# Corded robotic pool cleaner

**Who needs it**
- Owners of private pools who now brush and vacuum by hand. They want floor, walls and waterline scrubbed and the dirt collected in one run.

**What it must do**
- Scrub and draw in dirt at 12 m/min or more, on floor and walls, up to the waterline.
- Filter at least 28 m³/h, hold back grains of 0.15 mm, and store 2.5 litres of leaves.
- Sink by itself when set in the water, and weigh no more than 10 N there.
- Be emptied from above without tools.
- Light the way ahead, so that it can be watched at dusk.

**Size and handling**
- Within 500 x 500 x 300 mm without its cable, for the storage trolley.
- No more than 12.5 kg dry. One person lifts it out: 160 N on the grip, with water still inside.
- Users also pull it by the cable: 200 N.

**Environment and safety**
- IP68 to 3 m, in chlorinated or salt water of up to 40 °C, and in full sun.
- No child's finger (8.6 mm probe) reaches the parts that move the water from outside.

**Fits with**
- Our poolside supply: isolated 30 V, 10 A, and 20 A for 5 s. Its button cuts all power. The robot draws no more than 230 W from it in steady work.
- It works up to 22 m from that supply.

**Volume, cost and maker**
- 10,000 a year.
- Works cost at most 240 euros, with cable, without supply.
- We mould plastic parts for household appliances. Our largest press closes with 650 t, and our own machining stops at drilling. Turned and pressed metal is bought out, so keep it to a few kinds. Assembly is by hand.

---

## What wall, depth and lifting ask

Four cases size the robot.

- **Wall:** it has to be nearly weightless in water and press itself on. At 16 m³/h through about 2,700 mm² of open outlet, each jet leaves at 1.6 m/s and pushes with 1,000 x 0.0044 x 1.6 = 7 N, so two give 14 N. With the suction underneath I estimate 40 N.
- **Depth:** 3 m of water is 0.3 bar on everything that stays dry.
- **Lifting:** 11 kg of robot and 5 kg of trapped water give the brief's 160 N.
- **Supply:** 25 m of cable with 1.5 mm² cores has 0.58 ohm. At 7.6 A, 25.6 V arrive.

## Choices that set the layout

| Question | Taken | Alternative, and why it loses |
|---|---|---|
| What stays dry? | Only motor box and lamp; the hull floods | A dry hull round the filter, 290 x 330 x 200 mm less 210 x 130 x 190, displaces 14 kg. It would float at the 12.5 kg limit |
| Wheels or tracks? | Two tracks, axles 344 mm apart lengthwise | On four wheels the belly, 14 mm up, grounds on the edge of a step. A track keeps pulling there |
| How many pumps? | Two, turning opposite ways | One needs an impeller of about 88 mm for the same speed of water. It takes the cable's place in the middle, and its 0.38 N m of reaction is unbalanced |
| Brush drive? | From the front wheels' gearing | Two more motors, with seals, drivers and plugs, work against the 240 euros |
| One body or several? | Tub, shell and two side frames | A body as wide as the tracks, 439 x 453 mm, needs about 700 t at 0.35 t/cm². Tub and shell, 304 x 412 mm, need about 440 t of our 650 |

## One ring gear for track and brush

Each front wheel has 48 internal teeth of module 2.25. A 12-tooth pinion drives it, and a 13-tooth pinion takes off the brush. The motor's 148 rpm becomes 37 rpm at the wheel and 137 rpm at the front brush. On the track's 131 mm pitch circle that is 15 m/min. The track turns the rear wheel, which drives the rear brush.

| Axis | Needs | Gets |
|---|---|---|
| Track, each | about 5 N on a wall: half the 5 N of weight in water, and cable drag (estimate) | (2.8 - 0.2 x 48/13) N m / 65.5 mm = 31 N; the rear brush takes 0.2 N m / 33.5 mm = 6 N of it, which leaves 25 N |
| Front brush, each | 0.2 N m (estimate) | taken from the wheel's 2.8 N m; 6 N m at peak |
| Pump, each | 0.19 N m at 2,800 rpm | 0.2 N m |

At peak the drive pinion carries 1.5 N m / 13.5 mm = 111 N, or 118 N along the line of action. Its middle overhangs the outer 6800 bearing by 31.7 mm, and the bearings stand 23.8 mm apart. The outer one takes 118 x (1 + 31.7/23.8) = 275 N, against a static rating of about 0.8 kN. Where the shaft steps down to 8 mm it sees 118 x 28.6 / 50.3 = 67 MPa, against a yield of 205 MPa for stainless 316. At the rated 0.7 N m it is 31 MPa; the step's sharp corner may treble that to 93 MPa, still under half the fatigue limit of about 240 MPa. An acetal tooth 16 mm wide sees about 13 MPa.

The TPU track is moulded 0.6% short, so its own stretch tensions it, with about 25 N, and no tensioner is drawn. Creep and warm water slacken it: a long run at 40 °C must show that no cog jumps, or it must be moulded shorter. The brush fins reach 1.5 mm past the tread and bend on the floor.

## Keeping water out of four motors

Both gearmotors, both pump motors and the control board share one PP-GF30 box. Depth presses its lid shut: 0.03 MPa x 261 x 102 mm is 0.8 kN. Twelve screws squeeze the 3 mm O-ring by 23%.

Each of the four shafts passes two lip seals. The drive shafts' bearing and seal bores are moulded undersize and reamed in line, which our drilling can do. An Oldham coupling takes up the error between motor and shaft.

Plastic holds heat in. Each pump motor therefore bears on an anodised aluminium sink that stands in the inflow, and each gearmotor on an aluminium bracket with a wide foot on the wetted floor. In water of 40 °C I estimate 65 °C and 75 °C.

## From the floor to the jets

Water rises through a funnel and a flap into the coarse basket, then through the fine basket's 0.1 mm mesh into the flooded hull. The mesh windows have about 0.068 m², so 32 m³/h pass at 0.13 m/s. The flap shuts when the pumps stop, and keeps the dirt in.

The fine basket fits over the tub's funnel with about 0.5 mm of gap all round, through which fine grains would pass into the hull. A soft lip on the basket's foot is therefore moulded to reach 0.9 mm past the funnel's face; the model shows it as it sits, ending there. The guides let the basket shift by 0.4 mm, so 0.9 - 0.4 = 0.5 mm of reach is left on the slack side. The funnel bends the lip upward, where the water's pressure holds it shut. A push of about 20 N sends the basket home (estimate).

Each 65 mm impeller lifts 16 m³/h against 0.06 bar. That is 27 W of water for 56 W at the shaft. Guard rings over it leave gaps of 7.5 mm at most.

With the baskets out, a child's hand can reach the pump inlets from below. The supply must be off before the lid is opened, but nobody can count on that. Seven pegs, 4 mm thick, therefore stand between each two ears of a volute and leave gaps of 6.7 mm; four thinner ones would leave about 14 mm, against the probe's 8.6 mm. A push of 10 N on its tip bends a peg by about 0.5 mm, so two that are forced apart still leave only 7.7 mm.

## Trim and cable

Four foam blocks in the hull and a steel ballast bar bring the weight in water to about 5 N and keep the robot level (estimate). The 6.5 mm cable would sink, so beyond its float it runs in a foamed sheath 11 mm across. A slip-ring swivel lets out the twist.

At the deck two jaws squeeze the jacket by a fifth and pass 200 N to two screws in the shell, 100 N each. Behind them the cable hangs in a slack loop to its screw plug.

## What each piece is made of

At 10,000 a year moulds pay for nearly every plastic piece. Walls are mostly 2.5 to 3 mm and drafted, and screws tap straight into cored bosses.

| Pieces | Material | Process |
|---|---|---|
| Shell, deck, nose, panels, lid, hatch, grilles, track covers | ASA, for the sun | injection moulded |
| Tub, volutes; handle | ABS; PC-ABS | injection moulded |
| Side frames, wheels, drive plugs, motor box and lid, impellers, cable clamp | PP-GF30 | injection moulded |
| Pinions, bushes, discs, idle plugs, brush supports | acetal | injection moulded |
| Light window and housing | PC | injection moulded, welded together |
| Tracks; brush sleeves, scraper, basket lip | TPU; TPE | injection moulded, the lip onto its basket |
| Baskets; mesh | PP; polyester fabric | injection moulded; die-cut, welded in |
| Flaps; cable collar | silicone; EPDM | die-cut; pressed |
| Brush tubes | PVC | extruded, sawn |
| Buoyancy blocks, cable float | closed-cell foam | expanded in moulds |
| Drive shafts; pump sinks | stainless 316; aluminium 6061 | turned |
| Motor brackets; clamp strips | aluminium 5052; stainless 316 | stamped |
| Ballast; basket bail | stainless 316 | sawn; bent wire |
| Boards | FR4 | etched, reflowed |

Motors, bearings, seals, couplings, sockets and the cable with its swivel are bought. Tracks, covers, wheels, discs and pinions fit both sides, which saves moulds.

## Building and emptying it

1. The motor unit is closed and leak-tested on the bench, then screwed into the tub.
2. The shell follows with lamp and floats. The cable is plugged in through a hand hole and clamped.
3. Handle, baskets, lid, deck, nose and panels go on.
4. The side frames bring the brushes. Drive pinions, tracks and wheels follow from outside, and the covers clip on.

To empty it, a finger frees the latch, the lid opens by 100°, and a wire bail lifts out both baskets.

## Against the brief

| Target | Verdict |
|---|---|
| 500 x 500 x 300 mm | Met: 454 x 439 x 268 over fins and covers |
| 12.5 kg dry | To be weighed: 11 kg estimated |
| 12 m/min | Met: 15 at rated motor speed |
| 28 m³/h | To be tested: 32 calculated |
| 0.15 mm grains | To be tested: the mesh has 0.1 mm, and a soft lip closes the gap beside the funnel with 0.5 mm of reach in hand |
| 2.5 litres | Met: about 2.9 litres |
| Walls and waterline | To be tested |
| Sinks, at most 10 N | To be tested: 5 N estimated |
| Emptied from above without tools; light ahead | Met: latch and bail; four LEDs |
| IP68 to 3 m, pool water of 40 °C, full sun | To be tested |
| 160 N on grip, 200 N on cable | To be tested |
| Child's finger | Met from outside: 7.5 mm, against the probe's 8.6 mm; with the baskets out, 6.7 mm at the pump inlets |
| 30 V, 230 W | Not shown in steady work: 7.6 A x 30 V = 228 W has 1% in hand, on estimated motor losses. The draw must be measured, and the pumps slowed if it is over; with all motors at their peak 15.8 A, of the 20 A allowed for 5 s |
| 22 m reach | Met: 25 m of cable |
| 240 euros | Not costed; the shared gearing, shared moulds and single dry box serve it, but a priced parts list must show it before release |
| 650 t press | Met: about 440 t |
| Few kinds of turned and pressed metal | Met: five |

The weak spots, which stay open:

- The pump motors have 5% of torque in hand, so a less efficient impeller costs flow. Its blades must then be reshaped, as 230 W leave no room for a stronger motor.
- The fins carry about 14 of the 40 N on a wall. At a friction of 0.5 the tracks hold 13 N, against the 10 N or so that they need; slippery tiles may not give that. There the tracks need a grippier tread, or the brushes softer fins.
- Air trapped in wells and tubes can halve the sunk weight. The ballast bar must be sized with that air in place.
- With all motors at their peak 20.8 V arrive, and the drivers need 18. A start under full load must be tried on all 25 m of cable.
- The pegs round the pump inlets take about 0.005 bar (estimate). With 0.025 bar at the intake flap and 0.013 bar in the jet, that leaves 0.017 of the 0.06 bar for the rest of the way. A test must show that 28 m³/h still pass; if not, the port under the intake flap must grow.

design.py (build123d, millimetres) builds the pieces and their assembly, and ends with product, the parts list, where each made piece names the folder of its shop programs. Its other words: bodies: what moves as one, the first standing still; joins: how the copies of a body hold; joints: a tree, each at 0 in the pose drawn; after: joints that move first; lifts_off: kept on by its weight, or free to be pulled out; stops: copies that meet at the end of a range; couples: gears, screws, belts and cables; rolls: how it runs on the floor; cables: drawn only; order: each copy with the way it comes from, and how far; show: about six seconds of the product at work; comes_out: pulls right out; along: threaded on before the wire is fixed; in_place: wound, tied or threaded where it sits; limbs: a latch, tab or flap that bends as part of its piece; yearly: how many are made in a year; spec: the ratings, loads, sizes and flows of such a product; drives: what moves each axis. Part 1 of 3:

FILE: design.py
"""Corded tracked pool cleaner. x runs across (+x is its left side), the nose points to -y, z is up."""

import functools
import math

from build123d import *


# ---- Moulding and fasteners
WALL, STOUT, SEAM, TIGHT_SEAM = 2.5, 3, 0.4, 0.1
DRAFT, LEAST_DRAFT, FIT_DRAFT = 0.7, 0.55, 0.5  # degrees
BOSS, PILOT, CLEAR = 8.6, 3.4, 4.6  # for 4.2 tapping screws
SMALL_BOSS, SMALL_PILOT, SMALL_CLEAR = 6.4, 2.3, 3.3  # for 2.9 tapping screws
LEAD_IN, DRILL_POINT = 0.8, 59  # the chamfer of what is pushed together; half a drill's angle

# ---- Body: (height, size) at two levels
SIDE = ((100, 152), (243, 147))
BOW = ((100, -210), (243, -164))
STERN = ((155, 203), (243, 156))
BOW_R, STERN_R = 63, 58
RIM = ((-209, 102), (203, 155))  # y, z of the joint between tub and shell
LAP, SKIRT, TONGUE = 5, (-0.4, -1.7), -1.9  # the shell's skirt laps over a tongue of the tub; their faces' distances from the outside
SHELL_TOP = 228
WAIST = ((-205, 116), (28, 179.5))  # y, z of the rising edge of nose and side panels
WELLS = [(s * 131, y) for s in (1, -1) for y in (-22, 82)]
POST_TOP, WELL_D, STERN_GUSSETS, BLEED = 135, 13, (-45, 45), (0, 145)

# ---- Running gear
FRONT_Y, FRONT_R, REAR_Y, REAR_R = -165, 70, 179, 38
SPAN = math.hypot(REAR_Y - FRONT_Y, FRONT_R - REAR_R)
SLANT = math.degrees(math.asin((FRONT_R - REAR_R) / SPAN))
TRACK_X, TRACK_W, TREAD, BAND, COG = 181, 34, 3, 3, 3.5
TRACK_COGS, TRACK_RIBS, FRONT_COGS, REAR_COGS = 105, 140, 43, 22
FRAME_X, WHEEL_X, WHEEL_W, COVER_X = 176, 180, 31, 212.6
FRAME_FACE = FRAME_X + STOUT
# The track is drawn as moulded, 6.3 mm (0.6%) short, which is twice the scatter of its shrinkage; stretched over the wheels it pulls with about 25 N
SHORT = 1.6  # the wheels stand this far into it at each end
MODULE, RING_TEETH, DRIVE_TEETH, BRUSH_TEETH, GEAR_W, TOOTH, BACKLASH = 2.25, 48, 12, 13, 16, 4, 0.4
DRIVE_ANGLE = 25  # about the front axle, from +y toward +z
BRUSH_ANGLE = 180 + math.degrees(math.asin((FRONT_R - REAR_R) / (MODULE * (RING_TEETH - BRUSH_TEETH) / 2)))  # both brushes' axes are level
HUB_D, STUB_D, AXLE_L, DISC_PIN_R, HOUSING_X = 30, 24, 29.5, 6.8, FRAME_X - 17.5
COVER_HOLDS = ((92, 12, 30), (292, 9, 23.5))  # beside each wheel: its place along the line of axles, and that of two posts and two clips across it
COVER_POSTS = [(u, s * v) for u, v, w in COVER_HOLDS for s in (1, -1)]
COVER_RIM, CLIP_T, CLIP_W, CLIP_GRIP, TOOTH_CREST = -7.6, 3.2, 21, 1.8, 1.8
FRAME_RIBS, FRAME_RIB_V = (16, 56, 107, 150, 205, 274), 16
FRAME_SCREWS = [(-88, 55), (15, 68), (88, 40)]  # y, z
PANEL_SCREWS = [(-78, 105), (48, 80)]  # y, z
WELL_X = 162
STUB_GATE_R, PANEL_GATE, RELIEF_D, RELIEF = 8, (55, 82), 7, 0.6  # two gates on mating faces, and the hollows that clear their scars


def about_axle(radius, angle):
    return FRONT_Y + radius * math.cos(math.radians(angle)), FRONT_R + radius * math.sin(math.radians(angle))


DRIVE, BRUSH = (about_axle(MODULE * (RING_TEETH - teeth) / 2, angle) for teeth, angle in ((DRIVE_TEETH, DRIVE_ANGLE), (BRUSH_TEETH, BRUSH_ANGLE)))
REAR = (REAR_Y, REAR_R)
NOSE_SCREWS = [about_axle(46, a) for a in (175, 118)]

# ---- Brushes
BRUSH_X, BRUSH_L, BRUSH_R, SLEEVE_R = 8, 145, 39.5, 19.5
# The soft fins reach 1.5 past the tread. Heights count from the tread; the robot is drawn with straight fins, whose tips touch the floor.
# Its weight, or about 40 N of jet and suction, sets it down on its tracks: the fins then bend 7 aside, and scrub with 14 N in all
PRELOAD = BRUSH_R - REAR_R
FINS, FIN_SEGMENTS, FIN_L, FIN_TWIST, FIN_T, FIN_SLIT = 8, 8, 138, 80, 1.8, 1.5
TUBE_AF, TUBE_BORE, JOURNAL_D, HEX_AF, HEX_L = 33, 28, 18, 15, 10
SHELF, FOOT_Y, FOOT_X = 46, -12, 10  # the tub's shelf above a brush's axis, and the support's screws

# ---- Nose, panels, handle
NOSE_R, NOSE_LOW, NOSE_WEB, NOSE_BLEND, SCOOP_EDGE = 62, 33, 157.5, 14, 5
NOSE_END = -166  # the seam to the side panels lies where the mould parts
PANEL_OFF, PANEL_X, HANDLE_END, HANDLE_TOP = 3.8, 132, -37, 240
HANDLE_BOW, HANDLE_R, HANDLE_DEPTH = ((200, -226), (240, -223.5)), 69, 12
HANDLE_LOW, FLANGE_END, FLANGE_RUN = ((-226, 203), (-37, 198.5)), -143, 22
GROOVES = [((-66, 136), (122, 192)), ((-33, 129), (128, 182)), ((-1, 122), (132, 172)), ((30, 116), (138, 161)), ((59, 110), (144, 151))]
BEVEL, FLARE_BLEND, PANEL_HEEL = (7, 1.6), (0.5, 8), ((176, 146), (38, 69))  # bevel: width and depth; blend: its height in front and behind; heel: the panel's lower rear edge
HANDLE_HEM, HANDLE_VENTS = (3, 0.3), ((66, -218.2), (144.5, -145))  # hem: height and step
LUG, LUG_ROOT = 3, 149.5  # the lugs that lie on the shell's top
HANDLE_SCREW, GRIP_RIBS, CORNER_RIBS = (136, -113), [23.4 * (k - 3.5) for k in range(8)], (21, 42, 63, 84)

# ---- Deck
CROWN_TOP, CROWN_R, CROWN_FLAT, CROWN_TILT = 265.5, 90, (88, -101, 104), -0.7  # flat: half width, front, rear
CREASE_Z, SHOULDER_Z, SHOULDER_BLEND = 243, 256.5, 20
SCOOP = [(74, 190), (67, 60), (62, -30), (61, -70), (70, -104), (100, -126), (170, -150)]
FRONT_SCREW, SIDE_SCREWS = (60, -137), [(134, -55), (134, 5), (134, 112)]
DECK_SCREWS = [(s * x, y) for s in (1, -1) for x, y in (FRONT_SCREW, *SIDE_SCREWS)]
PUMP, OUTLET_D, VANES, VANE_PITCH, VANE_LEAN = (96, -88), 64, 4, 15, 25
GRILLE_EARS, EAR_R, GRILLE_H = (135, -135), 44, 23
LID_HALF, LID_FRONT, LID_BACK, TONGUE_HALF, TONGUE_FRONT = 114, -16, 133, 55, -44
SLOT_HALF, SLOT_FRONT, SLOT_FLOOR = 47, -65, 243
SCORE, SCORE_Y = (0.8, 0.6), -34  # a fine groove in the deck: width and depth, and where it turns inward
HINGE, PIN_D, LID_OPEN, HEEL = (145, 247.2), 5, 100, 6  # heel: its face's distance from the pin
KNUCKLE_X, ARM_T, CRADLE_T = 60, 4, 3.2  # four cradles and three arms on each side
CRADLES = [KNUCKLE_X + k * (ARM_T + CRADLE_T + 2 * SEAM) for k in range(4)]
ARMS, KNUCKLE_END = [x + CRADLE_T + SEAM for x in CRADLES[:-1]], CRADLES[-1] + CRADLE_T
CRADLE_TOP, STOP_TOP, LATCH_POST = 249.7, 240.4, (0, -37.3)
CABLE_Y, CABLE_D, COLLAR_Z, COLLAR_TILT, COLLAR_D = -128, 6.5, 260, 16, 33
HATCH_HALF, HATCH_TAB = 30, (38, 259.7)  # tab: reach and top
HAND_HOLE = (40, CABLE_Y - 26, CABLE_Y + 26, 8)  # finger and thumb reach the plug's nut through it; half width, front, rear, corner
CLAMP, CLAMP_GAP, CLAMP_SCREW, CLAMP_FOOT = (51, 29, 20), 0.5, (12.5, 12), 45  # a jaw's half width, reach and height; x and height of its screw
LATCH_HALF, PAD_HALF, VENT_W = 12, 5.8, 3
SWIVEL, SWIVEL_TILT, SWIVEL_L, SWIVEL_D = (146, CABLE_Y, 416), 15, 83, 22
FLOAT_AT, FLOAT_TILT, FLOAT_L, FLOAT_D, FLOAT_EDGE = 88, 20.5, 80, 34, 3.5
CABLE_GRIP = 6.2  # the bore of what is pressed onto the cable
TAIL_L, TAIL_BEND, FREE_L = 172, 60, 72  # the cable from the swivel through the float, and on toward the poolside

# ---- Light
LIGHT_Z, LIGHT_W, LIGHT_H, RECESS = 157, 100, 26, 3.5
LAMPS, LENS_D = [22.4 * (k - 1.5) for k in range(4)], 9
LAMP_BOARD, LAMP_BOARD_R, LAMP_DEPTH = (83, 16.8, 1.6), 2, 9.5
LAMP_CASE, LAMP_BACK, WELD_BEAD = (43.5, -10.3, 10.3, 3.7), -16, 0.4  # half length, lower and upper edge, corner
OPENING_W, WING_T, WING_W, WING_GRIP = LIGHT_W - 5, 1.2, 10, 0.8
CUP_D, CUP_Z, LAMP_LEAD = 8, (-14.5, -22), 3.5  # the lead is potted in this cup

# ---- Tub and filter
FLOOR_Z, TUB_WALL = 14, 3.6
INTAKE_Y, INTAKE_HALF, INTAKE_TOP, THROAT = 44, 125, 46, (77, 20)  # throat: half sizes
BOX_POSTS = [(s * 70, y) for s in (1, -1) for y in (-120, -72)]
INTAKE_FLAP, DRAIN_FLAP, FLAP_T, FLAP_SCREWS, DRAIN_Y, SCRAPER_Y = (164, 55), (160, 38), 1.5, (-60, 0, 60), 96, 79
INTAKE_FLAP_T = 3  # it carries the water in the baskets as the robot is lifted out
BALLAST, BALLAST_Y, BALLAST_SCREWS, BALLAST_Z = (200, 25, 12), -30, (-80, 80), 29
BASKET_HALF, BASKET_Y, BASKET_R, BASKET_WALL, BASKET_TAPER = 105, (-7, 123), 20, 2, 1.5
FINE_Z, COARSE_Z, COARSE_TOP, COARSE_INSET, CHIMNEY_TOP = 36, 54, 224, 7, 104
LIP_REACH, LIP_T, LIP_FOOT = 1.2, 0.8, (0.8, 5, 1.8)  # how far the soft lip stands into the fine chimney's bore; its foot's inner and outer edge, outside that bore, and height
GUIDE_PLAY, GUIDE_Z, CORNER_GUIDE_Z = 0.4, (50, 68), (68, 95)  # heights between which the ramps lead the fine basket in, and the coarse one
GUIDES = [(0, -60, 13), (0, 60, 13), (2, -78, 19), (2, 78, 19), (1, 24, 26), (3, -24, 26)]  # the basket's wall, the place along it, reach
BAIL, BAIL_D, BAIL_OFF, EYE_R, EYE_RUN, STUD_D = (sum(BASKET_Y) / 2, 238.6), 4, 2.5, 5.5, 1, 6.5  # y and z of its studs; its distance outside the basket
LID_WALL, GRIP_TOP, GRIP_SLOT = (5, 6.5), 249, (48, 20)  # the faces of the lid's wall, outside the basket
MESH_T, MESH_R, MESH_Z = 0.5, 3, (44, 218)
FLAP_HEM, FLAP_R, STRIP, STRIP_R, METAL_HOLE = 6, 5, (140, 12, 1), 2, 5

# ---- Motor unit
BOX_HALF, BOX_Y, BOX_R, BOX_Z, BOX_WALL, FLANGE = 126, (-150, -57), (18, 8), (59, 172), 4, 16
LID_Z, BOX_FOOT = BOX_Z[1] + BOX_WALL, BOX_Z[0] - 12
CORD, CORD_OFF, GROOVE = 3, 4.3, (4, 2.3)
BOX_SCREWS = [(x, y) for x in (-65, 0, 65) for y in (-161.5, -45.5)] + [(s * x, y) for s in (1, -1) for x, y in ((129, -153), (137.5, -100), (132, -51))]
SHAFT_D, FLAT, SEAL_D, SEAL_W, SNOUT_D = 8, 3, 22, 7, 27
SEAL_X, SNOUT_END, SHIM = FRAME_X - 1 - 2 * SEAL_W, FRAME_X - SEAM, (16, 21.9, 1)  # shim ring DIN 988
BEARING, BEARING_X, ABUTMENT_D = (10, 19, 5), (131, SEAL_X - 6.2), 17  # two 6800 bearings, between a shoulder and the shim
BEARING_SEAT = BEARING[1] - 0.03  # the outer rings are pressed in
MOTOR_X, MOTOR_D, MOTOR_L, MOTOR_PCD, MOTOR_PILOT = 88, 36, 80, 28, 16
COUPLING_X, COUPLING, COUPLING_HUB = 97, (20, 23), 9  # across and long
SHAFT_X, SHAFT_END = COUPLING_X + COUPLING[1] - COUPLING_HUB, 192
SEAT_D, SHAFT_COLLAR, SHAFT_CHAMFER, SQUARE_FROM, TAPPED = BEARING[0] + 0.01, 12, 0.4, TRACK_X - 0.5, 9
BRACKET_T, BRACKET_Z, BRACKET_SCREWS = 2.5, BOX_Z[0] + BOX_WALL, [(78, -101), (78, -83), (18, -92)]
PUMP_Z, PUMP_FLANGE, PUMP_HOLES, PUMP_PILOT, PUMP_SHAFT = 162, 56, 47.14, 25, 45
SINK, SINK_BOSS, SINK_BORES = (48, 9.8), (30, 29), ((PUMP_PILOT + 0.06, 2.5), (SEAL_D + 0.04, 2 * SEAL_W + 1))  # across and high; the bores leave room for the anodising
SINK_CORD, SINK_GROOVE = 2.5, (36.8, 1.75)  # O-ring 30 x 2.5, squeezed by 22%
IMPELLER_Z, IMPELLER_D, BLADES, BLADE_SPAN = 192, 65, 4, 70
BLADE_LEAD, BLADE_T = (42, 60), (1, 2)  # lead at the leading and the trailing edge; thickness at the edges and in the middle
BLADE_ROOT, BLADE_BLEND = 13.2, 2  # the radius at which a blade's blend starts, within the hub, and its size
GUARD_RINGS, GUARD_BARS, GUARD_H = (9, 17, 25), 3, 8
VOLUTE_Z, VOLUTE_EARS = 194, (180, 55, -55)
FENCE_D, FENCE_L, FENCE_PEGS = 4, 15, 7  # pegs between each two ears; their tips clear the heads of the box lid's screws
BOARD, BOARD_R, BOARD_AT, BOARD_HOLES = (124, 64, 1.6), 3, (0, -93, 110), [(s * 56, y) for s in (1, -1) for y in (26, -10)]
PLUGS = {"supply": (-3.96, -25), "lamp": (-13.5, -25), "left drive": (34, -25), "right drive": (-33, -25), "left pump": (34, 25), "right pump": (-33, 25)}  # pin 1 of each socket
VH, XH = (3.96, 1.15, -4, 1.2, 12.8), (2.5, 1.65, -2.6, 1.55, 8.7)  # JST sockets: pitch, end, front, back, height
SUPPLY_INLET, LAMP_INLET, ELBOW = ((0, -114), 16), ((-30, -138), 12), (26, 26)  # place and thread of each socket; height and reach of a plug's elbow

# ---- Trim: it weighs about 5 N in water, against 14 N of jet on a wall, and sinks level, its centre of buoyancy 10 over its centre of mass
BUOY_Z, CENTRE_BUOY, BUOY_POST_X, BUOY_POST_D, BUOY_GROOVE_D = (138, 212), (45, -98, -20), 22, 9, 14
BOW_BUOY, BOW_BUOY_Z, BOW_POSTS = (106, -194, -157), (BRUSH[1] + SHELF + TUB_WALL, 135), [(s * 60, -184) for s in (1, -1)]

X, Y, Z = Vector(1, 0, 0), Vector(0, 1, 0), Vector(0, 0, 1)
SUB, KEEP = Mode.SUBTRACT, Mode.INTERSECT


# ---- Shapes that many pieces share
def tan(degrees):
    return math.tan(math.radians(degrees))


def polar(radius, degrees, z=0.0, about=(0, 0)):
    return Vector(about[0] + radius * math.cos(math.radians(degrees)), about[1] + radius * math.sin(math.radians(degrees)), z)


def along(line, at):
    (a, u), (b, v) = line
    return u + (v - u) * (at - a) / (b - a)


def peg(at, way, length, d, draft=DRAFT):
    """A boss or core pin, d across where it starts, that narrows along its way."""
    plane = Plane(Vector(at), z_dir=way)
    return Solid.make_cone(d / 2, d / 2 - length * tan(draft), length, plane) if draft else Solid.make_cylinder(d / 2, length, plane)


def pilot(at, way, depth, d=PILOT):
    """The cored hole of a tapping screw."""
    return peg(at, way, depth, d + 0.1, LEAST_DRAFT)


def wide(d, length, draft=DRAFT):
    """The size at the root of what is d across at its tip."""
    return d + 2 * length * tan(draft)


def turned(profile, plane=Plane.XY):
    """A profile of (radius, height), revolved about the plane's normal."""
    return plane * Solid.revolve(Face(Wire.make_polygon([(r, 0, z) for r, z in profile])), 360, Axis.Z)


def spigot(at, way, length, d, draft=DRAFT):
    """A peg whose tip is chamfered."""
    r = d / 2 - (length - LEAD_IN) * tan(draft)
    return turned([(0, 0), (d / 2, 0), (r, length - LEAD_IN), (r - LEAD_IN, length), (0, length)], Plane(Vector(at), z_dir=way))


def mouth(at, way, d, size=LEAD_IN):
    """The chamfer at the mouth of a bore."""
    return peg(at, way, size + 0.3, d + 2 * size, 45)


def block(x0, x1, y0, y1, z0, z1):
    return Solid.make_box(abs(x1 - x0), abs(y1 - y0), abs(z1 - z0), Plane((min(x0, x1), min(y0, y1), min(z0, z1))))


def ruled(*wires):
    return Solid.make_loft(wires, ruled=True)


def shrunk(points, by):
    """A polygon with its sides moved inward."""
    points = [Vector(*p) for p in points]
    turn = math.copysign(1, sum(a.cross(b).Z for a, b in zip(points, points[1:] + points[:1])))
    normals = [Z.cross(b - a).normalized() * turn for a, b in zip(points, points[1:] + points[:1])]
    return [p + (m + n) * (by / (1 + m.dot(n))) for p, m, n in zip(points, normals[-1:] + normals, normals)]


def slab(points, z0, z1, draft=DRAFT, plane=Plane.XY):
    """A polygon drawn from z0 to z1 of the plane, narrowing on its way."""
    ends = ((0, z0), (abs(z1 - z0) * tan(draft), z1))
    return plane * ruled(*(Wire.make_polygon([p + Z * z for p in shrunk(points, by)]) for by, z in ends))


def rib(x0, x1, y0, y1, z0, z1, draft=DRAFT, plane=Plane.XY):
    return slab([(x0, y0), (x1, y0), (x1, y1), (x0, y1)], z0, z1, draft, plane)


def across(points, x0, x1, draft=0):
    """A side view of (y, z), drawn across the robot."""
    return slab(points, x0, x1, draft, Plane.YZ)


def regular(sides, flats):
    return [tuple(polar(flats / 2 / math.cos(math.pi / sides), 360 * (k + 0.5) / sides))[:2] for k in range(sides)]


def key_spigot(sides, flats, z0, z1, draft):
    """A drafted hexagon or octagon whose tip is chamfered."""
    shoulder = z1 - math.copysign(LEAD_IN, z1 - z0)
    tip = flats - 2 * abs(shoulder - z0) * tan(draft)
    return ruled(*(Wire.make_polygon([(*p, z) for p in regular(sides, size)]) for size, z in ((flats, z0), (tip, shoulder), (tip - 2 * LEAD_IN, z1))))


def key_mouth(sides, flats, z):
    return slab(regular(sides, flats + 2 * LEAD_IN), z, z + LEAD_IN + 0.3, 45)


def corners(z, half, y0, y1, r0, r1):
    """Start, middle and end of the four arcs of a rounded rectangle."""
    arcs = (((half - r0, y0 + r0), r0, -90), ((half - r1, y1 - r1), r1, 0), ((r1 - half, y1 - r1), r1, 90), ((r0 - half, y0 + r0), r0, 180))
    return [[polar(r, a + b, z, centre) for b in (0, 45, 90)] for centre, r, a in arcs]


def joined(arcs):
    return Wire([e for a, b in zip(arcs, arcs[1:] + arcs[:1]) for e in (Edge.make_three_point_arc(*a), Edge.make_line(a[2], b[0]))])


def ring(z, half, y0, y1, r0, r1=None, off=0.0):
    return joined(corners(z, half + off, y0 - off, y1 + off, r0 + off, (r1 or r0) + off))


def tray(z0, z1, half, y0, y1, r0, r1=None, off=0.0, draft=DRAFT):
    """A rounded box of the given plan at z0, grown by off, that narrows toward z1."""
    return ruled(ring(z0, half, y0, y1, r0, r1, off), ring(z1, half, y0, y1, r0, r1, off - abs(z1 - z0) * tan(draft)))


def above(line, lift=0.0):
    """All that lies over a slanted plane of (y, z)."""
    return across([(-300, along(line, -300) + lift), (300, along(line, 300) + lift), (300, 400), (-300, 400)], -250, 250)


def plan(z, off=0.0, bow=None):
    return corners(z, along(SIDE, z) + off, along(BOW, z) - 1.05 * (off if bow is None else bow), along(STERN, z) + 1.13 * off, BOW_R + off, STERN_R + off)


def skin(z0, z1, off=0.0):
    """The body between two heights, grown by off."""
    return ruled(joined(plan(z0, off)), joined(plan(z1, off)))


def slanted(line, lift=0.0, off=0.0, bow=None):
    """The body's outline in a slanted plane."""
    def meet(p, q):
        a, b = (v.Z - along(line, v.Y) - lift for v in (p, q))
        return p + (q - p) * (a / (a - b))

    return joined([[meet(p, q) for p, q in zip(low, high)] for low, high in zip(plan(100, off, bow), plan(CREASE_Z, off, bow))])


def lap(off, z0, z1, draft=DRAFT):
    """The outline of the joint between tub and shell, grown by off, between two heights over that joint; it narrows toward z1."""
    return ruled(*(slanted(RIM, 0, off - by).translate(Z * z) for by, z in ((0, z0), (abs(z1 - z0) * tan(draft), z1))))


def both(shape):
    return [shape, shape.mirror(Plane.YZ)]


def side(s, x, at, turn=0.0):
    """The place of a piece whose axis points outward on side s; its own x points rearward, raised by turn."""
    return Location(Plane((s * x, *at), x_dir=(0, *tuple(polar(1, turn))[:2]), z_dir=(s, 0, 0)))


def facing(at, way):
    return Location(Plane(Vector(at), z_dir=way))


def on_track(x):
    return Plane(side(1, x, (FRONT_Y, FRONT_R), -SLANT))


def loop(off, z=0.0, short=0.0):
    """The outline round both wheels, off from the tread's tips, with the front axle as origin."""
    a, front, rear = 90 - SLANT, FRONT_R + off, REAR_R + off
    return joined([[polar(front, b, z, (short, 0)) for b in (a, 180, -a)], [polar(rear, b, z, (SPAN - short, 0)) for b in (-a, 0, a)]])


LIGHT = Plane((0, along(BOW, LIGHT_Z), LIGHT_Z), x_dir=X, z_dir=(0, BOW[0][0] - BOW[1][0], BOW[1][1] - BOW[0][1]))
COLLAR = Plane((0, CABLE_Y, COLLAR_Z)).rotated((COLLAR_TILT, 0, 0))
PUMPS = [(s * PUMP[0], PUMP[1]) for s in (1, -1)]
GRILLE_TURNS, VOLUTE_TURNS = (45, 135), (0, 180)
GRILLE_SCREWS = [polar(EAR_R, turn + a, SHELL_TOP, at) for at, turn in zip(PUMPS, GRILLE_TURNS) for a in GRILLE_EARS]
VOLUTE_SCREWS = [polar(EAR_R, turn + a, VOLUTE_Z, at) for at, turn in zip(PUMPS, VOLUTE_TURNS) for a in VOLUTE_EARS]
PUMP_SCREWS = [polar(PUMP_HOLES / math.sqrt(2), 45 + 90 * k, PUMP_Z, at) for at in PUMPS for k in range(4)]
SUPPORT_SCREWS = [Vector(s * FOOT_X, y + FOOT_Y, z + SHELF) for y, z in (BRUSH, REAR) for s in (1, -1)]
CLAMP_SCREWS = [(s * CLAMP_FOOT, CABLE_Y) for s in (1, -1)]
CLIPS = [Location((u, s * w, 0), -90 * s) for u, v, w in COVER_HOLDS for s in (1, -1)]  # each gives way toward its own x
UNDER_SCREWS = [Vector(x, y, FLOOR_Z) for y in (DRAIN_Y, SCRAPER_Y) for x in FLAP_SCREWS]


def pane(w, h, r, z):
    return ring(z, w / 2, -h / 2, h / 2, r)


# ---- Chassis tub
def arch(axis, way, radius, depth):
    """The room of a brush under the tub, open toward way."""
    y, top, r = axis[0] - way * (BRUSH_R + 3 + depth), axis[1] + SHELF + depth, radius + depth
    centre, far = (y + way * r, top - r), y + way * 150
    arc = [polar(r, 90 + way * a, 0, centre) for a in (89, 45, 0)]
    rim = [arc[2], Vector(far, top), Vector(far, -10), Vector(arc[0].X - way * (arc[0].Y + 10) * tan(1), -10), arc[0]]
    return Solid.extrude(Plane.YZ.offset(-200) * Face(Wire([Edge.make_three_point_arc(*arc), *(Edge.make_line(a, b) for a, b in zip(rim, rim[1:]))])), X * 400)


def intake(off, top):
    """The funnel from the suction slot up to the filter."""
    half, (y0, y1) = THROAT[0], (INTAKE_Y + s * THROAT[1] for s in (-1, 1))
    return ruled(ring(FLOOR_Z - 1, INTAKE_HALF, y0 - 2.5, y1 + 2.5, 6, off=off * 1.2), ring(FLOOR_Z + 16 + off * 0.8, half + 1, y0 - 0.5, y1 + 0.5, 6, off=off * 1.2),
                 ring(top - 3, half, y0, y1, 6, off=off), ring(top, half, y0, y1, 6, off=0.35 * off + 0.05))


@functools.cache
def tub_body(depth, lift=0.0):
    """The tub as a solid, depth inside its outer face: up to its shoulder, or on to lift over its rim."""
    with BuildPart() as body:
        add(ruled(ring(FLOOR_Z + depth, 149, -207, 158, BOW_R, STERN_R, off=-depth), slanted(RIM, 0, -depth).translate(Z * (-LAP - SEAM)),
                  *([slanted(RIM, 0, 0.1 - depth).translate(Z * lift)] if lift else [])))
        add([arch(BRUSH, -1, 40, depth), arch(REAR, 1, 22, depth)], mode=SUB)
    return body.part


def tub_wells(off):
    """Posts for the shell and the motor box; off 0 gives their hollows."""
    posts = [ruled(*(Wire.make_circle(r + off, Plane((x, y, z))) for r, z in ((10, FLOOR_Z - 1 + 2 * bool(off)), (4.6, POST_TOP - 16 + off)))) for x, y in WELLS]
    return posts + [peg((x, y, FLOOR_Z - 1 + 2 * bool(off)), Z, BOX_FOOT - WALL + off - FLOOR_Z + 1 - 2 * bool(off), 14 + 2 * off, 2) for x, y in BOX_POSTS]


def drain_slots():
    return [block(x - 9, x + 9, DRAIN_Y + 13, DRAIN_Y + 27, FLOOR_Z - 1, FLOOR_Z + 5) for x in range(-60, 61, 24)]


def frame_pilots():
    return [pilot((s * WELL_X, y, z), X * -s, 17) for s in (1, -1) for y, z in FRAME_SCREWS]


def basket_guide(k, at, reach):
    """A rib whose ramp leads the fine basket's foot home before its chimney meets the funnel."""
    low, high = GUIDE_Z
    outline = [(FLOOR_Z + 2, GUIDE_PLAY), (low, GUIDE_PLAY), (high, 10), (high, reach - 1), (FLOOR_Z + 2, reach + 1.2)]
    return basket_face(k, 0)[0] * ruled(*(Wire.make_polygon([(at + s * (0.8 + (high - z) * tan(LEAST_DRAFT)), z, out) for z, out in outline]) for s in (1, -1)))


def tub_webs():
    """Guides for the basket, and webs that prop the side walls and the stern against the pumps' suction."""
    posts = [rib(x, math.copysign(155, x), y - 1.7, y + 1.7, FLOOR_Z + 2, POST_TOP - 20, LEAST_DRAFT) for x, y in WELLS]
    stern = [rib(x - 1.4, x + 1.4, 140, 210, 80, 146, LEAST_DRAFT) & across([(152, 80), (210, 80), (210, 146), (196, 146)], -100, 100) for x in STERN_GUSSETS]
    return [web & tub_body(1.5) for web in (*posts, *stern, *(basket_guide(*g) for g in GUIDES))]


def make_tub():
    with BuildPart() as tub:
        add([tub_body(0), lap(TONGUE, -LAP - 1, -TIGHT_SEAM)])
        add(tub_body(TUB_WALL, 1), mode=SUB)
        add(tub_wells(WALL))
        add(tub_webs())
        add([peg((*at, BOW_BUOY_Z[0] - 1), Z, 26, BUOY_POST_D) - peg((*at, BOW_BUOY_Z[0] + 25), -Z, 25, BUOY_POST_D - 4) for at in BOW_POSTS])
        add(intake(WALL, INTAKE_TOP) & block(-200, 200, 0, 100, FLOOR_Z + 1, 100))
        add([peg((x, y, POST_TOP - 15), Z, 15, wide(BOSS, 15)) for x, y in WELLS])
        add([peg(p + Z, Z, 13, wide(BOSS, 13)) for p in SUPPORT_SCREWS + UNDER_SCREWS])
        add([peg((x, BALLAST_Y, FLOOR_Z + 1), Z, BALLAST_Z - FLOOR_Z - 1, wide(BOSS + 1, 12)) for x in BALLAST_SCREWS])
        add([rib(-118, 118, y - 1.1, y + 1.1, FLOOR_Z + 1, BALLAST_Z) for y in (BALLAST_Y - 9, BALLAST_Y + 9, -96, 12)])
        add([rib(x - 1.1, x + 1.1, y0, y1, FLOOR_Z + 1, BALLAST_Z - 0.5) for s in (1, -1) for x, y0, y1 in ((s * 30, -132, 21), (s * 102, -132, 21), (s * 102, 67, 126))])
        add([peg((s * 148.5, y, z), X * s, WELL_X - 148.5, wide(BOSS, 13)) for s in (1, -1) for y, z in FRAME_SCREWS])
        add([*tub_wells(0), intake(0, INTAKE_TOP + 1), *drain_slots()], mode=SUB)
        add([pilot((x, y, POST_TOP), -Z, 17) for x, y in WELLS], mode=SUB)
        add([peg((x, y, BOX_FOOT + 1), -Z, 5, CLEAR, 0) for x, y in BOX_POSTS], mode=SUB)
        add([pilot(p - Z, Z, 13) for p in SUPPORT_SCREWS + UNDER_SCREWS], mode=SUB)
        add([pilot((x, BALLAST_Y, BALLAST_Z), -Z, 12) for x in BALLAST_SCREWS] + frame_pilots(), mode=SUB)
        add(snout_notch(), mode=SUB)
    return tub.part


def snout_notch(grow=0.0):
    """The notches in which the motor box's snouts lie."""
    y, z = DRIVE
    arc = [polar(15 + grow, a, 0, DRIVE) for a in (182, 270, 358)]
    rim = [arc[2], Vector(y + 17 + grow, z + 56), Vector(y - 17 - grow, z + 56), arc[0]]
    face = Face(Wire([Edge.make_three_point_arc(*arc), *(Edge.make_line(a, b) for a, b in zip(rim, rim[1:]))]))
    return both(Solid.extrude(Plane.YZ.offset(135) * face, X * 25))


# ---- Shell
def recess(depth):
    """The bevelled hollow round the light."""
    return LIGHT * ruled(*(Wire.make_polygon([(a * w / 2, b * h / 2, z - depth) for a, b in ((1, 1), (-1, 1), (-1, -1), (1, -1))]) for w, h, z in ((LIGHT_W + 4, LIGHT_H + 6, -RECESS), (LIGHT_W + 45, LIGHT_H + 36, 0.5))))


def light_opening(reach=8):
    """The hole for the light, cored straight from the front."""
    return Solid.extrude(LIGHT * Face(pane(OPENING_W, LIGHT_H - 4, 2, -RECESS - WALL / 2)), -Y * (reach + 2)).translate(Y * 2)


def basket_body(z0, z1, off=0.0):
    """The fine basket's outside between two heights, grown by off."""
    return ruled(*(ring(z, BASKET_HALF, *BASKET_Y, BASKET_R, off=off - (SHELL_TOP - z) * tan(BASKET_TAPER)) for z in (z0, z1)))


def shell_well(x, y, off):
    return peg((x, y, SHELL_TOP + (1 if off < WALL else -1)), -Z, SHELL_TOP + (1 if off < WALL else -1) - POST_TOP - WALL + off, WELL_D + 2 * off, 1)


def notch_tongue(less=0.0):
    """What closes the tub's notches over the snouts, so that the pumps draw through the filter only."""
    y, z = DRIVE
    tongue = across([(y - 14.8 + less, z + 6 + less), (y + 14.8 - less, z + 6 + less), (y + 15.9 - less, z + 38), (y - 15.9 + less, z + 38)], -170, 170)
    return tongue - peg((-171, y, z), X, 342, SNOUT_D + 1.2 + 2 * less, 0)


def buoy_post(s, d, top, length=25):
    return peg((s * BUOY_POST_X, sum(CENTRE_BUOY[1:]) / 2, top), -Z, length, d)


def hinge_block():
    """Cradles for the lid's pin, the wall that its heels stop on, and gussets under the shell's top."""
    (y, z), foot = HINGE, SHELL_TOP - 1
    outline = across([(y - 14, foot), (y + 15.8, foot), (y + 8.9, STOP_TOP - 0.4), (y + 8.6, z - 1.2), (y + 5.8, CRADLE_TOP), (y - 6.5, CRADLE_TOP)], 0, 100)
    gusset = across([(y - 19, foot), (along(STERN, foot) - 1.4, foot), (along(STERN, 186) - 1.4, 186)], 0, 100)
    spread, slot = (CRADLE_TOP - foot) * tan(LEAST_DRAFT), (PIN_D + SEAM) / 2
    with BuildPart() as hinge_:
        add([rib(x - spread, x + CRADLE_T + spread, y - 20, y + 20, foot, CRADLE_TOP, LEAST_DRAFT) & outline for x in CRADLES])
        add(rib(KNUCKLE_X + 1, KNUCKLE_END - 1, y - HEEL - STOUT, y - HEEL + (STOP_TOP - foot) * tan(DRAFT), foot, STOP_TOP))
        add([rib(x + 0.5, x + CRADLE_T - 0.5, y - 20, y + 50, foot, 185, LEAST_DRAFT) & gusset for x in (CRADLES[0], CRADLES[-1])])
        add([peg((0, y, z), X, 100, 2 * slot, 0), block(0, 100, y - slot, y + slot, z, CRADLE_TOP)], mode=SUB)
    return hinge_.part


def hand_hole(off, z0, z1, draft):
    return tray(z0, z1, *HAND_HOLE, off=off, draft=draft)


def make_shell():
    top_bosses = DECK_SCREWS + CLAMP_SCREWS + [(s * HANDLE_SCREW[0], HANDLE_SCREW[1]) for s in (1, -1)]
    with BuildPart() as shell:
        add(skin(85, SHELL_TOP))
        add(skin(84, SHELL_TOP - WALL, -WALL) - recess(WALL), mode=SUB)
        add(above(RIM) + notch_tongue(), mode=KEEP)
        add(lap(SKIRT[0], 0.3, -LAP) - lap(SKIRT[1] + 0.08, -LAP - 1, 1))
        add([*(shell_well(x, y, WALL) for x, y in WELLS), hand_hole(2.2, SHELL_TOP - 1, SHELL_TOP - 10, DRAFT)])
        add([peg((x, y, SHELL_TOP - 1), -Z, 12, wide(BOSS, 12)) for x, y in top_bosses])
        add([peg((s * FRONT_SCREW[0], FRONT_SCREW[1], SHELL_TOP - 1), Z, LUG + 1, BOSS) for s in (1, -1)])
        add([buoy_post(s, BUOY_POST_D, SHELL_TOP - 1) - peg((s * BUOY_POST_X, sum(CENTRE_BUOY[1:]) / 2, SHELL_TOP - 26), Z, 26 - WALL, BUOY_POST_D - 3.6) for s in (1, -1)])
        add([peg(p - Z, -Z, 8, wide(SMALL_BOSS, 8)) for p in GRILLE_SCREWS])
        # The lid's hinges, and a post that keeps a finger from overbending its latch
        add(both(hinge_block()))
        add(peg((*LATCH_POST, SHELL_TOP - 1), Z, CRADLE_TOP - SHELL_TOP + 1, 5.6))
        add([recess(0), *(shell_well(x, y, 0) for x, y in WELLS)], mode=SUB)
        add(light_opening(), mode=SUB)
        add(basket_body(SHELL_TOP - 4, SHELL_TOP + 1, 0.6), mode=SUB)
        with Locations(*[(x, y, SHELL_TOP) for x, y in PUMPS]):
            Cylinder(36.3, 8, mode=SUB)
        add(hand_hole(0.15, SHELL_TOP - 11, SHELL_TOP + 1, DRAFT), mode=SUB)
        # Air leaves the stern through a bleed hole, and the bow between the clamp's jaws
        with Locations((*BLEED, SHELL_TOP)):
            Cylinder(VENT_W / 2, 8, mode=SUB)
        with Locations(*[(x, y, POST_TOP) for x, y in WELLS]):
            Cylinder(CLEAR / 2, 8, mode=SUB)
        add([pilot((x, y, SHELL_TOP + LUG + 1), -Z, 18) for x, y in top_bosses] + [pilot(p + Z, -Z, 11, SMALL_PILOT) for p in GRILLE_SCREWS], mode=SUB)
    return shell.part


# ---- Nose
@functools.cache
def nose_body(depth):
    """Shoulders, scoop and collar as one solid, depth inside the outer face."""
    end, r = FRAME_X - SEAM + depth, NOSE_R - depth
    floor = Plane((0, -226, 66.5), x_dir=X, z_dir=(0, -1, tan(48))).offset(-depth)
    scoop = ruled(ring(0, 116, -5, 130, 18, off=0.4 * depth), ring(30, 116, -5, 130, 18, off=0.4 * depth + 34))
    with BuildPart() as body:
        add(turned([(0, -end), (r, -end), (r - 1, -120), (r - 1, 120), (r, end), (0, end)], Plane(side(1, 0, (FRONT_Y, FRONT_R)))))
        add(floor * scoop.fillet(NOSE_BLEND + depth, scoop.edges().group_by(Axis.Z)[0]), mode=SUB)
        fillet(body.edges(Select.NEW), SCOOP_EDGE - depth)
        add(ruled(ring(60, 155, -217.5, 200, BOW_R + 4, STERN_R, off=-depth), slanted(WAIST, -7 - 0.4 * depth, PANEL_OFF - depth, 6.5 - depth), slanted(WAIST, 0.4 * depth, 2.2 - depth)))
        fillet(body.edges(Select.NEW).filter_by(lambda e: e.center().Y < -199 and e.center().Z > 65), NOSE_BLEND)
    return body.part


def brush_opening():
    return slab([(-157, 28), (157, 28), (149, 55.8), (146.5, 57.5), (-146.5, 57.5), (-149, 55.8)], 240, 190, 1, Plane.XZ)


def fin_room(grow=0.0):
    """The round hollow behind the lip that lets the fins pass"""
    return peg((-147 - grow, *BRUSH), X, 294 + 2 * grow, 2 * (BRUSH_R + 1.2 + grow), 0)


def make_nose():
    axle = Plane(side(1, 0, (FRONT_Y, FRONT_R)))
    web = turned([(40, NOSE_WEB + 0.6), (NOSE_R - 1.5, NOSE_WEB - 0.6), (NOSE_R - 1.5, NOSE_WEB + WALL), (40, NOSE_WEB + WALL)], axle)
    web &= across([(FRONT_Y, FRONT_R), about_axle(90, 190), about_axle(130, 145), about_axle(90, 100)], 150, 170)
    with BuildPart() as nose:
        add(nose_body(0) & block(-200, 200, -250, NOSE_END, NOSE_LOW, 150))
        add(nose_body(WALL), mode=SUB)
        add(skin(101, 150, SEAM), mode=SUB)
        add([brush_opening(), fin_room()], mode=SUB)
        # Webs and bosses for the side frames' screws
        add(both(web))
        add([peg((s * (NOSE_WEB + 1), y, z), X * s, FRAME_X - NOSE_WEB - 1, wide(BOSS, 17)) for s in (1, -1) for y, z in NOSE_SCREWS])
        add([pilot((s * FRAME_X, y, z), X * -s, 16) for s in (1, -1) for y, z in NOSE_SCREWS], mode=SUB)
    return nose.part


# ---- Side panels
def ledge(y):
    """Height of the side frame's upper edge."""
    return FRONT_R + NOSE_R + 0.5 - (y - FRONT_Y) * tan(2 * SLANT)


def flare(depth):
    """The slope that blends from the panel's wall out over the side frame, depth below its outer face."""
    def section(y, rise, blend):
        slope, wall = [(x, ledge(y) + rise * k - depth * 1.15) for x, k in ((180, -0.2), (130, 2.3))], along(SIDE, ledge(y) + rise) + PANEL_OFF - depth
        edge, foot, corner, back = (Vector(x, y, along(slope, x)) for x in (180, wall + 1.5 * blend, wall, 130))
        rim = [corner + Vector(-0.1 * blend, 0, blend), back + Z * blend, Vector(130, y, 40), Vector(180, y, 40), edge, foot]
        return Wire([Edge.make_bezier(foot, corner, rim[0]), *(Edge.make_line(a, b) for a, b in zip(rim, rim[1:]))])

    return ruled(section(-180, -0.8, FLARE_BLEND[0]), section(110, 16, FLARE_BLEND[1]))


@functools.cache
def panel_body(depth):
    """The panel's wall and flare as one solid, depth inside the outer face."""
    return skin(60, 250, PANEL_OFF - depth) + flare(depth)


def groove(start, end):
    """One of the long hollows in the panel's face: cut off aslant at its front, pointed at its rear."""
    a, b = Vector(*start), Vector(*end)
    way = (b - a).normalized()
    up = Z.cross(way)
    points = [a + Vector(-7, 1.4), a + Vector(7, -1.4), b - way * 25 - up * 2.8, b - up * 1.4, b + up * 1.4, b - way * 25 + up * 2.8]
    return ruled(*(Wire.make_polygon([(along(SIDE, p.Y) + PANEL_OFF + out, p.X, p.Y) for p in shrunk(points, by)]) for out, by in ((0.3, -0.4), (-1.3, 0.9))))


def bevel(start, end):
    """The bevel along an edge of the panel, which lies to the left of it."""
    (wide_, deep), (a, b) = BEVEL, (Vector(*p) for p in (start, end))
    up = Z.cross(b - a).normalized()
    section = ((-wide_, -2 * deep), (2 * wide_, deep), (-wide_, deep))
    return ruled(*(Wire.make_polygon([(along(SIDE, q.Y) + PANEL_OFF + out, q.X, q.Y) for q, out in ((p + up * run, out) for run, out in section)]) for p in (a, b)))


def panel_outline():
    y0, y1 = NOSE_END + SEAM / 2, HANDLE_END + SEAM / 2
    return [(y0, 100), (y0, 150), (y1, 200), (y1, HANDLE_TOP), (146, HANDLE_TOP), (190, 161), *PANEL_HEEL, (-90, 90)]


def make_left_panel():
    notch = [(-175, along(WAIST, -175) + 7), (-150, along(WAIST, -150) + 1), (27, along(WAIST, 27)), (30, 183), (30, 190), (27, 193), (HANDLE_END, along(HANDLE_LOW, HANDLE_END)), (-175, 203)]
    with BuildPart() as panel:
        add(skin(60, 250, PANEL_OFF))
        add([across(notch, 140, 160, -8), *(groove(*g) for g in GROOVES)], mode=SUB)
        add([bevel(notch[2], notch[1]), bevel(*PANEL_HEEL[::-1])], mode=SUB)
        add(flare(0))
        add(flare(0))
        add(across(panel_outline(), PANEL_X, FRAME_X - SEAM, 0.6), mode=KEEP)
        add(panel_body(PANEL_OFF - 0.5), mode=SUB)
        # Forked lugs under the deck's screws, and bosses under the flare
        for x, y in SIDE_SCREWS[1:]:
            root = along(SIDE, SHELL_TOP) + 1.5
            fork = [(root, -6), (x - 4, -5.6), (x - 4, -CLEAR / 2 - 0.2), (x + CLEAR / 2, -CLEAR / 2), (x + CLEAR / 2, CLEAR / 2), (x - 4, CLEAR / 2 + 0.2), (x - 4, 5.6), (root, 6)]
            top = [(x + 6.3 + run, SHELL_TOP + LUG + run * tan(LEAST_DRAFT)) for run in (20, -20)]
            add(slab([(u, y + v) for u, v in fork], SHELL_TOP, SHELL_TOP + LUG + 1, 0) & slab([(x - 14, SHELL_TOP - 1), (x + 26, SHELL_TOP - 1), *top], -200, 200, 0, Plane.XZ))
        for y, z in PANEL_SCREWS:
            add(rib(y - 7, y + 10, z - 6, z + 30, FRAME_X - 2.8, FRAME_X, 0, Plane.YZ) & panel_body(1.5))
            add(peg((FRAME_X - 1, y, z), -X, 12, wide(BOSS - 1, 12)))
            add(pilot((FRAME_X, y, z), -X, 18), mode=SUB)
    return panel.part


def make_right_panel():
    with BuildPart() as panel:
        add(make_left_panel())
        mirror(about=Plane.YZ, mode=Mode.REPLACE)
    return panel.part


# ---- Handle
def handle_outside(off, z0=190, z1=HANDLE_TOP):
    return ruled(*(ring(z, along(SIDE, z) + PANEL_OFF, along(HANDLE_BOW, z), 60, HANDLE_R, 20, off) for z in (z0, z1)))


def handle_inside(off, z0=189, z1=HANDLE_TOP + 1):
    return tray(z0, z1, 140, HANDLE_BOW[1][1] + HANDLE_DEPTH - 1, 80, HANDLE_R - HANDLE_DEPTH + 1, 20, off, -0.6)


def handle_reach():
    return across([(-240, 180), (HANDLE_END + 0.3, 180), (HANDLE_END - 0.5, 250), (-240, 250)], -170, 170)


def grip_wall(off):
    """The inner wall of the grip's channel, to off from its face."""
    return handle_inside(off, 185) & across([(-240, 180), (-165, 180), (-145, 250), (-240, 250)], -170, 170)


def make_handle():
    wall = PANEL_OFF - 0.5
    with BuildPart() as handle:
        add(handle_outside(0) & handle_reach())
        fillet(handle.edges().group_by(Axis.Z)[-1].filter_by(lambda e: e.center().Y < HANDLE_END - 2), 1.5)
        add((handle_outside(HANDLE_HEM[1]) & handle_reach()) - above(HANDLE_LOW, HANDLE_HEM[0]))
        (x, y0), y1 = (148, FLANGE_END), FLANGE_END + FLANGE_RUN
        add([handle_inside(0), slab([(-x, 0), (-x, y1), (1.2 - x, y1), (8.2 - x, y0), (x - 8.2, y0), (x - 1.2, y1), (x, y1), (x, 0)], SHELL_TOP + LUG / 2, 250, -LEAST_DRAFT)], mode=SUB)
        # The grip is a ribbed channel, open below
        add(handle_outside(-wall, 188, HANDLE_TOP - STOUT) - grip_wall(WALL + 0.6), mode=SUB)
        with Locations(*[(x, HANDLE_BOW[1][1] + HANDLE_R) for x in GRIP_RIBS], *[Location((s * GRIP_RIBS[-1], HANDLE_BOW[1][1] + HANDLE_R, 0), s * a) for s in (1, -1) for a in CORNER_RIBS]):
            add(rib(-1.05, 1.05, -HANDLE_R + 0.6, HANDLE_DEPTH - HANDLE_R - 2.4, HANDLE_TOP - 1.5, HANDLE_LOW[0][1] + 3, LEAST_DRAFT))
        add(above(HANDLE_LOW), mode=KEEP)
        # Vents let the air out of the channel
        add([peg((s * x, y, HANDLE_TOP), -Z, STOUT, VENT_W, 1) for s in (1, -1) for x, y in HANDLE_VENTS], mode=SUB)
        # Lugs that are screwed to the shell's top, and a web between them
        for s in (1, -1):
            with BuildSketch(Plane.XY.offset(SHELL_TOP)):
                with Locations((s * HANDLE_SCREW[0], HANDLE_SCREW[1])):
                    Rectangle(LUG_ROOT - HANDLE_SCREW[0], SIDE_SCREWS[0][1] - HANDLE_SCREW[1], align=(Align.MIN if s > 0 else Align.MAX, Align.MIN))
                for x, y in (HANDLE_SCREW, SIDE_SCREWS[0]):
                    with Locations((s * x, y)):
                        Circle(6.5)
                        Rectangle(LUG_ROOT - x, 13, align=(Align.MIN if s > 0 else Align.MAX, Align.CENTER))
                        Circle(CLEAR / 2, mode=SUB)
            extrude(amount=LUG)
    return handle.part


# ---- Deck, lid and hatch
def shoulder(depth):
    """The hollow on one side of the deck's spine."""
    def outline(z, out):
        shift = ((1, 0), (1, 0), (1, 0), (1, 0), (0.85, 0.5), (0.5, 0.85), (0, 1))
        points = [(x - out * a - 65, y - out * b, 0) for (x, y), (a, b) in zip(SCOOP, shift)]
        corner = (SCOOP[-1][0] - 65, SCOOP[0][1], 0)
        return Plane((65, 0, z - depth), x_dir=(1, 0, -0.04), z_dir=(0.04, -tan(CROWN_TILT), 1)) * Wire([Edge.make_spline(points), Edge.make_line(points[-1], corner), Edge.make_line(corner, points[0])])

    hollow = ruled(outline(SHOULDER_Z, 0.25 * depth), outline(SHOULDER_Z + 15, 25 + 0.25 * depth))
    return hollow.fillet(SHOULDER_BLEND + depth, hollow.edges().filter_by(lambda e: e.center().X < 80 and abs(e.center().Y) < 50).sort_by(Axis.Z)[:1])


@functools.cache
def deck_body(depth):
    """Deck, lid and hatch as one solid, depth inside the outer face."""
    (half, y0, y1), r = CROWN_FLAT, CROWN_R - depth
    crown = block(-half - r, half + r, y0 - r, y1 + r, -2 * r, 0)
    crown = crown.fillet(r, crown.edges().filter_by(lambda e: e.center().Z > -2 * r + 1))
    with BuildPart() as body:
        add(skin(SHELL_TOP + SEAM - depth, 275, -depth))
        add(Location((0, 0, CROWN_TOP - depth), (CROWN_TILT, 0, 0)) * crown, mode=KEEP)
        add(both(shoulder(depth)), mode=SUB)
    return body.part


@functools.cache
def deck_skin():
    return deck_body(0) - deck_body(WALL)


def lid_outline(gap):
    back = LID_BACK + 2.9 * gap
    return ruled(*(ring(z, LID_HALF + gap, LID_FRONT - gap, back, 27 + gap, 22) for z in (235, 275))) + block(-TONGUE_HALF - gap, TONGUE_HALF + gap, TONGUE_FRONT - gap, 0, 235, 275)


def hatch_outline(gap):
    half = [(43 + gap, -180), (43 + gap, -162), (HATCH_HALF + gap, -153), (HATCH_HALF + gap, CABLE_Y)]
    points = [Vector(*p) for p in [(-x, y) for x, y in half[::-1]] + half]
    rim = [*(Edge.make_line(a, b) for a, b in zip(points, points[1:])), Edge.make_three_point_arc(points[-1], (0, CABLE_Y + 27 + gap), points[0])]
    return Solid.extrude(Face(Wire(rim)).translate((0, 0, 220)), Z * 55)


def finger_slot(off):
    return tray(SLOT_FLOOR + WALL - off, 272, SLOT_HALF - 1, SLOT_FRONT + 1, -25, 7, off=off, draft=-2)


def deck_well(x, y, off):
    return peg((x, y, SHELL_TOP + LUG + WALL - off), Z, 40, 8.6 + 1.6 * off, -0.8)


def lug_notches(grow=0.0):
    spans = [(HANDLE_SCREW[1], SIDE_SCREWS[0][1]), *((y, y) for x, y in SIDE_SCREWS[1:])]
    return [rib(s * 142.6, s * 155, y0 - 8 - grow, y1 + 8 + grow, SHELL_TOP - 1, SHELL_TOP + LUG + SEAM + grow, 2) for s in (1, -1) for y0, y1 in spans]


NOTCH_FLOOR = STOP_TOP - WALL


def hinge_notches(front=LID_BACK):
    return both(block(KNUCKLE_X - 0.6, KNUCKLE_END + 0.6, front, 170, NOTCH_FLOOR, 270))


def score():
    """The groove that carries the lid's side seam on round the shoulder, to the front of its tongue."""
    (w, deep), x = SCORE, LID_HALF + SCORE[0]
    line = [(x - w, 11), (x - w, SCORE_Y + w), (TONGUE_HALF, TONGUE_FRONT), (TONGUE_HALF, TONGUE_FRONT - w), (x, SCORE_Y), (x, 11)]
    return Compound(both(slab(line, 245, 275, 0))) - deck_body(deep)

def make_deck():
    with BuildPart() as deck:
        add(deck_body(0))
        add(deck_body(WALL) - [finger_slot(WALL), *(deck_well(x, y, WALL) for x, y in DECK_SCREWS)], mode=SUB)
        add([finger_slot(0), *(deck_well(x, y, 0) for x, y in DECK_SCREWS)], mode=SUB)
        add([lid_outline(0.8), hatch_outline(0.25)], mode=SUB)
        add(score(), mode=SUB)
        with Locations(*[(x, y, 256) for x, y in PUMPS]):
            Cylinder(OUTLET_D / 2, 24, mode=SUB)
        with Locations(*[(x, y, SHELL_TOP + LUG) for x, y in DECK_SCREWS]):
            Cylinder(CLEAR / 2, 8, mode=SUB)
        # Notches for the lid's hinges and its latch's pad, and for the lugs of handle and panels
        add([*hinge_notches(), block(-PAD_HALF - 0.6, PAD_HALF + 0.6, TONGUE_FRONT - 4.4, TONGUE_FRONT, SLOT_FLOOR, SLOT_FLOOR + WALL)], mode=SUB)
        add(lug_notches(), mode=SUB)
    return deck.part


def heel_face(run, lift=0.0):
    """A point of the heel's lower face, which stands upright against its stop when the lid is open."""
    p = polar(HEEL - lift, LID_OPEN - 180, 0, HINGE) + polar(run, LID_OPEN - 90)
    return p.X, p.Y


ARM_PARTING = [(LID_BACK, HINGE[1] + 6), (HINGE[0] - 4, HINGE[1])]


def arm_draft(x):
    """An arm's thickness: fullest along the parting, which slopes down from the lid to the pin."""
    (y0, z0), (y1, z1) = ARM_PARTING
    planes = [Plane((0, y1, z1), x_dir=X, z_dir=way) for way in ((0, z0 - z1, y1 - y0), Z)]
    spread = 30 * tan(DRAFT)
    up, down = ([rib(x - spread, x + ARM_T + spread, -40, 40, -30 * way, 30 * way, DRAFT, plane) for plane in planes] for way in (1, -1))
    return (up[0] + up[1]) & down[0] & down[1]


def knuckle():
    """Three arms on one pin, whose ends lie under the deck; ribs carry the arms on into the lid."""
    front, low = BASKET_Y[1] + sum(LID_WALL) / 2, heel_face(0)[1]
    arm = across([(front, low), heel_face(0), heel_face(12), (heel_face(12)[0], 265), (front, 265)], 0, 100) & deck_body(0.6)
    taper = across([(10, 254), (front + 0.3, low - 4), (front + 0.3, 266), (10, 266)], 0, 100)
    with BuildPart() as arms:
        add([arm & arm_draft(x) for x in ARMS])
        add(Compound([rib(x + 1, x + ARM_T - 1, 0, front + 2, 260, low - 5, LEAST_DRAFT) & taper for x in ARMS]) & deck_body(1.2))
        add(peg((KNUCKLE_X - 3.6, *HINGE), X, KNUCKLE_END - KNUCKLE_X + 7.2, PIN_D, 0))
    return arms.part


def latch():
    """A leaf with a barb at each side. The pad between them stands proud and overhangs: a finger's push of 15 N frees the barbs, and lifts the lid."""
    def outline(points):
        return [(TONGUE_FRONT + y, SLOT_FLOOR + z) for y, z in points]

    leaf, barb = [(0, 22), (-0.3, -6), (1.1, -6), (1.55, 22)], [(0.5, -0.2), (-2, -0.2), (-2, -1.2), (-0.2, -5.9), (0.5, -5.9)]
    pad = [(0.5, -6), (-0.35, -6), (-0.45, 3.9), (-1.8, 4.5), (-3.8, 8.5), (-3.7, 9.5), (0.5, 10)]
    return [across(outline(leaf), -LATCH_HALF, LATCH_HALF), across(outline(pad), -PAD_HALF, PAD_HALF), *both(across(outline(barb), PAD_HALF + 1, LATCH_HALF))]


def make_lid():
    rim, (inner, outer) = SHELL_TOP + WALL, LID_WALL
    wall = tray(rim, 270, BASKET_HALF, *BASKET_Y, BASKET_R, off=outer, draft=-LEAST_DRAFT) - tray(rim - 1, 271, BASKET_HALF, *BASKET_Y, BASKET_R, off=inner, draft=LEAST_DRAFT)
    vent = rib(-VENT_W / 2, VENT_W / 2, LID_FRONT, BASKET_Y[0], rim - 1, 271)
    with BuildPart() as lid:
        add(deck_skin() & lid_outline(0))
        add((deck_body(0) - deck_body(0.6)) & block(-TONGUE_HALF - 1, TONGUE_HALF + 1, LID_FRONT - 1.1, LID_FRONT - 0.1, 250, 270), mode=SUB)
        # A wall that shuts on the basket's rim, with a slit that lets the air out at its highest point; the hinges and the latch
        add((wall - vent) & deck_body(1.2))
        add(both(knuckle()))
        add(latch())
    return lid.part


def over_tabs(low=0.0):
    return both(block(HATCH_HALF - 0.25, HATCH_TAB[0] + 1, CABLE_Y - 3, CABLE_Y + 3, HATCH_TAB[1] - low, 280))


def make_hatch():
    reach, top = HATCH_TAB
    with BuildPart() as hatch:
        add(deck_skin() & hatch_outline(-0.25))
        add(COLLAR * peg((0, 0, -WALL), Z, 10, COLLAR_D + 5, -20) & deck_body(1.2))
        # Two tabs that the deck holds down on the cable's clamp, and a leg that stands on it
        add([tab - over_tabs() for tab in both(rib(COLLAR_D / 2 + 4, reach, CABLE_Y - 1.2, CABLE_Y + 1.2, top + 1.5, SHELL_TOP + CLAMP[2], LEAST_DRAFT))])
        add(rib(-8, 8, CABLE_Y + 22, CABLE_Y + 24, CROWN_TOP, SHELL_TOP + STOUT + 0.15, LEAST_DRAFT))
        add([COLLAR * peg((0, 0, 0), Z, 10, COLLAR_D + 1, -20), peg((0, CABLE_Y, 245), Z, 25, 14, 0)], mode=SUB)
    return hatch.part


def clamp_groove(grow=0.0):
    """The cable's bed, with two ribs that squeeze its jacket by a fifth."""
    r, high = CABLE_GRIP / 2 + grow, CLAMP[2]
    ribs = [(r - bite, z + run) for z in (0.3 * high, 0.7 * high) for bite, run in ((0, -1.2), (0.5, -0.4), (0.5, 0.4), (0, 1.2))]
    return turned([(0, -1), (r + 1.4, -1), (r, 1.5), *ribs, (r, high - 1.5), (r + 1.4, high + 1), (0, high + 1)])


def make_clamp():
    """One of two like jaws that take the cable's pull into the shell, and shut the hand hole; its origin is on the cable"""
    (half, reach, high), (x, z), face = CLAMP, CLAMP_SCREW, CLAMP_GAP / 2
    with BuildPart() as jaw:
        add(rib(-half, half, 0, STOUT + 0.3, face, reach, FIT_DRAFT, Plane.XZ))
        add(rib(-HAND_HOLE[0], HAND_HOLE[0], 1, high, face, face + STOUT, 0, Plane.XZ))
        add(peg((0, 0, 1), Z, high, CABLE_GRIP + 2 * STOUT, 0) & rib(-10, 10, 1, high - 0.2, face, 10, FIT_DRAFT, Plane.XZ))
        add(peg((-x, -face - 1, z), -Y, 11, wide(BOSS, 11)))
        add([clamp_groove(), pilot((-x, -face - 12, z), Y, 13), peg((x, 0, z), -Y, 2 * STOUT, CLEAR, 0)], mode=SUB)
        with GridLocations(2 * CLAMP_FOOT, 0, 2, 1):
            Cylinder(CLEAR / 2, 10, mode=SUB)
    return jaw.part
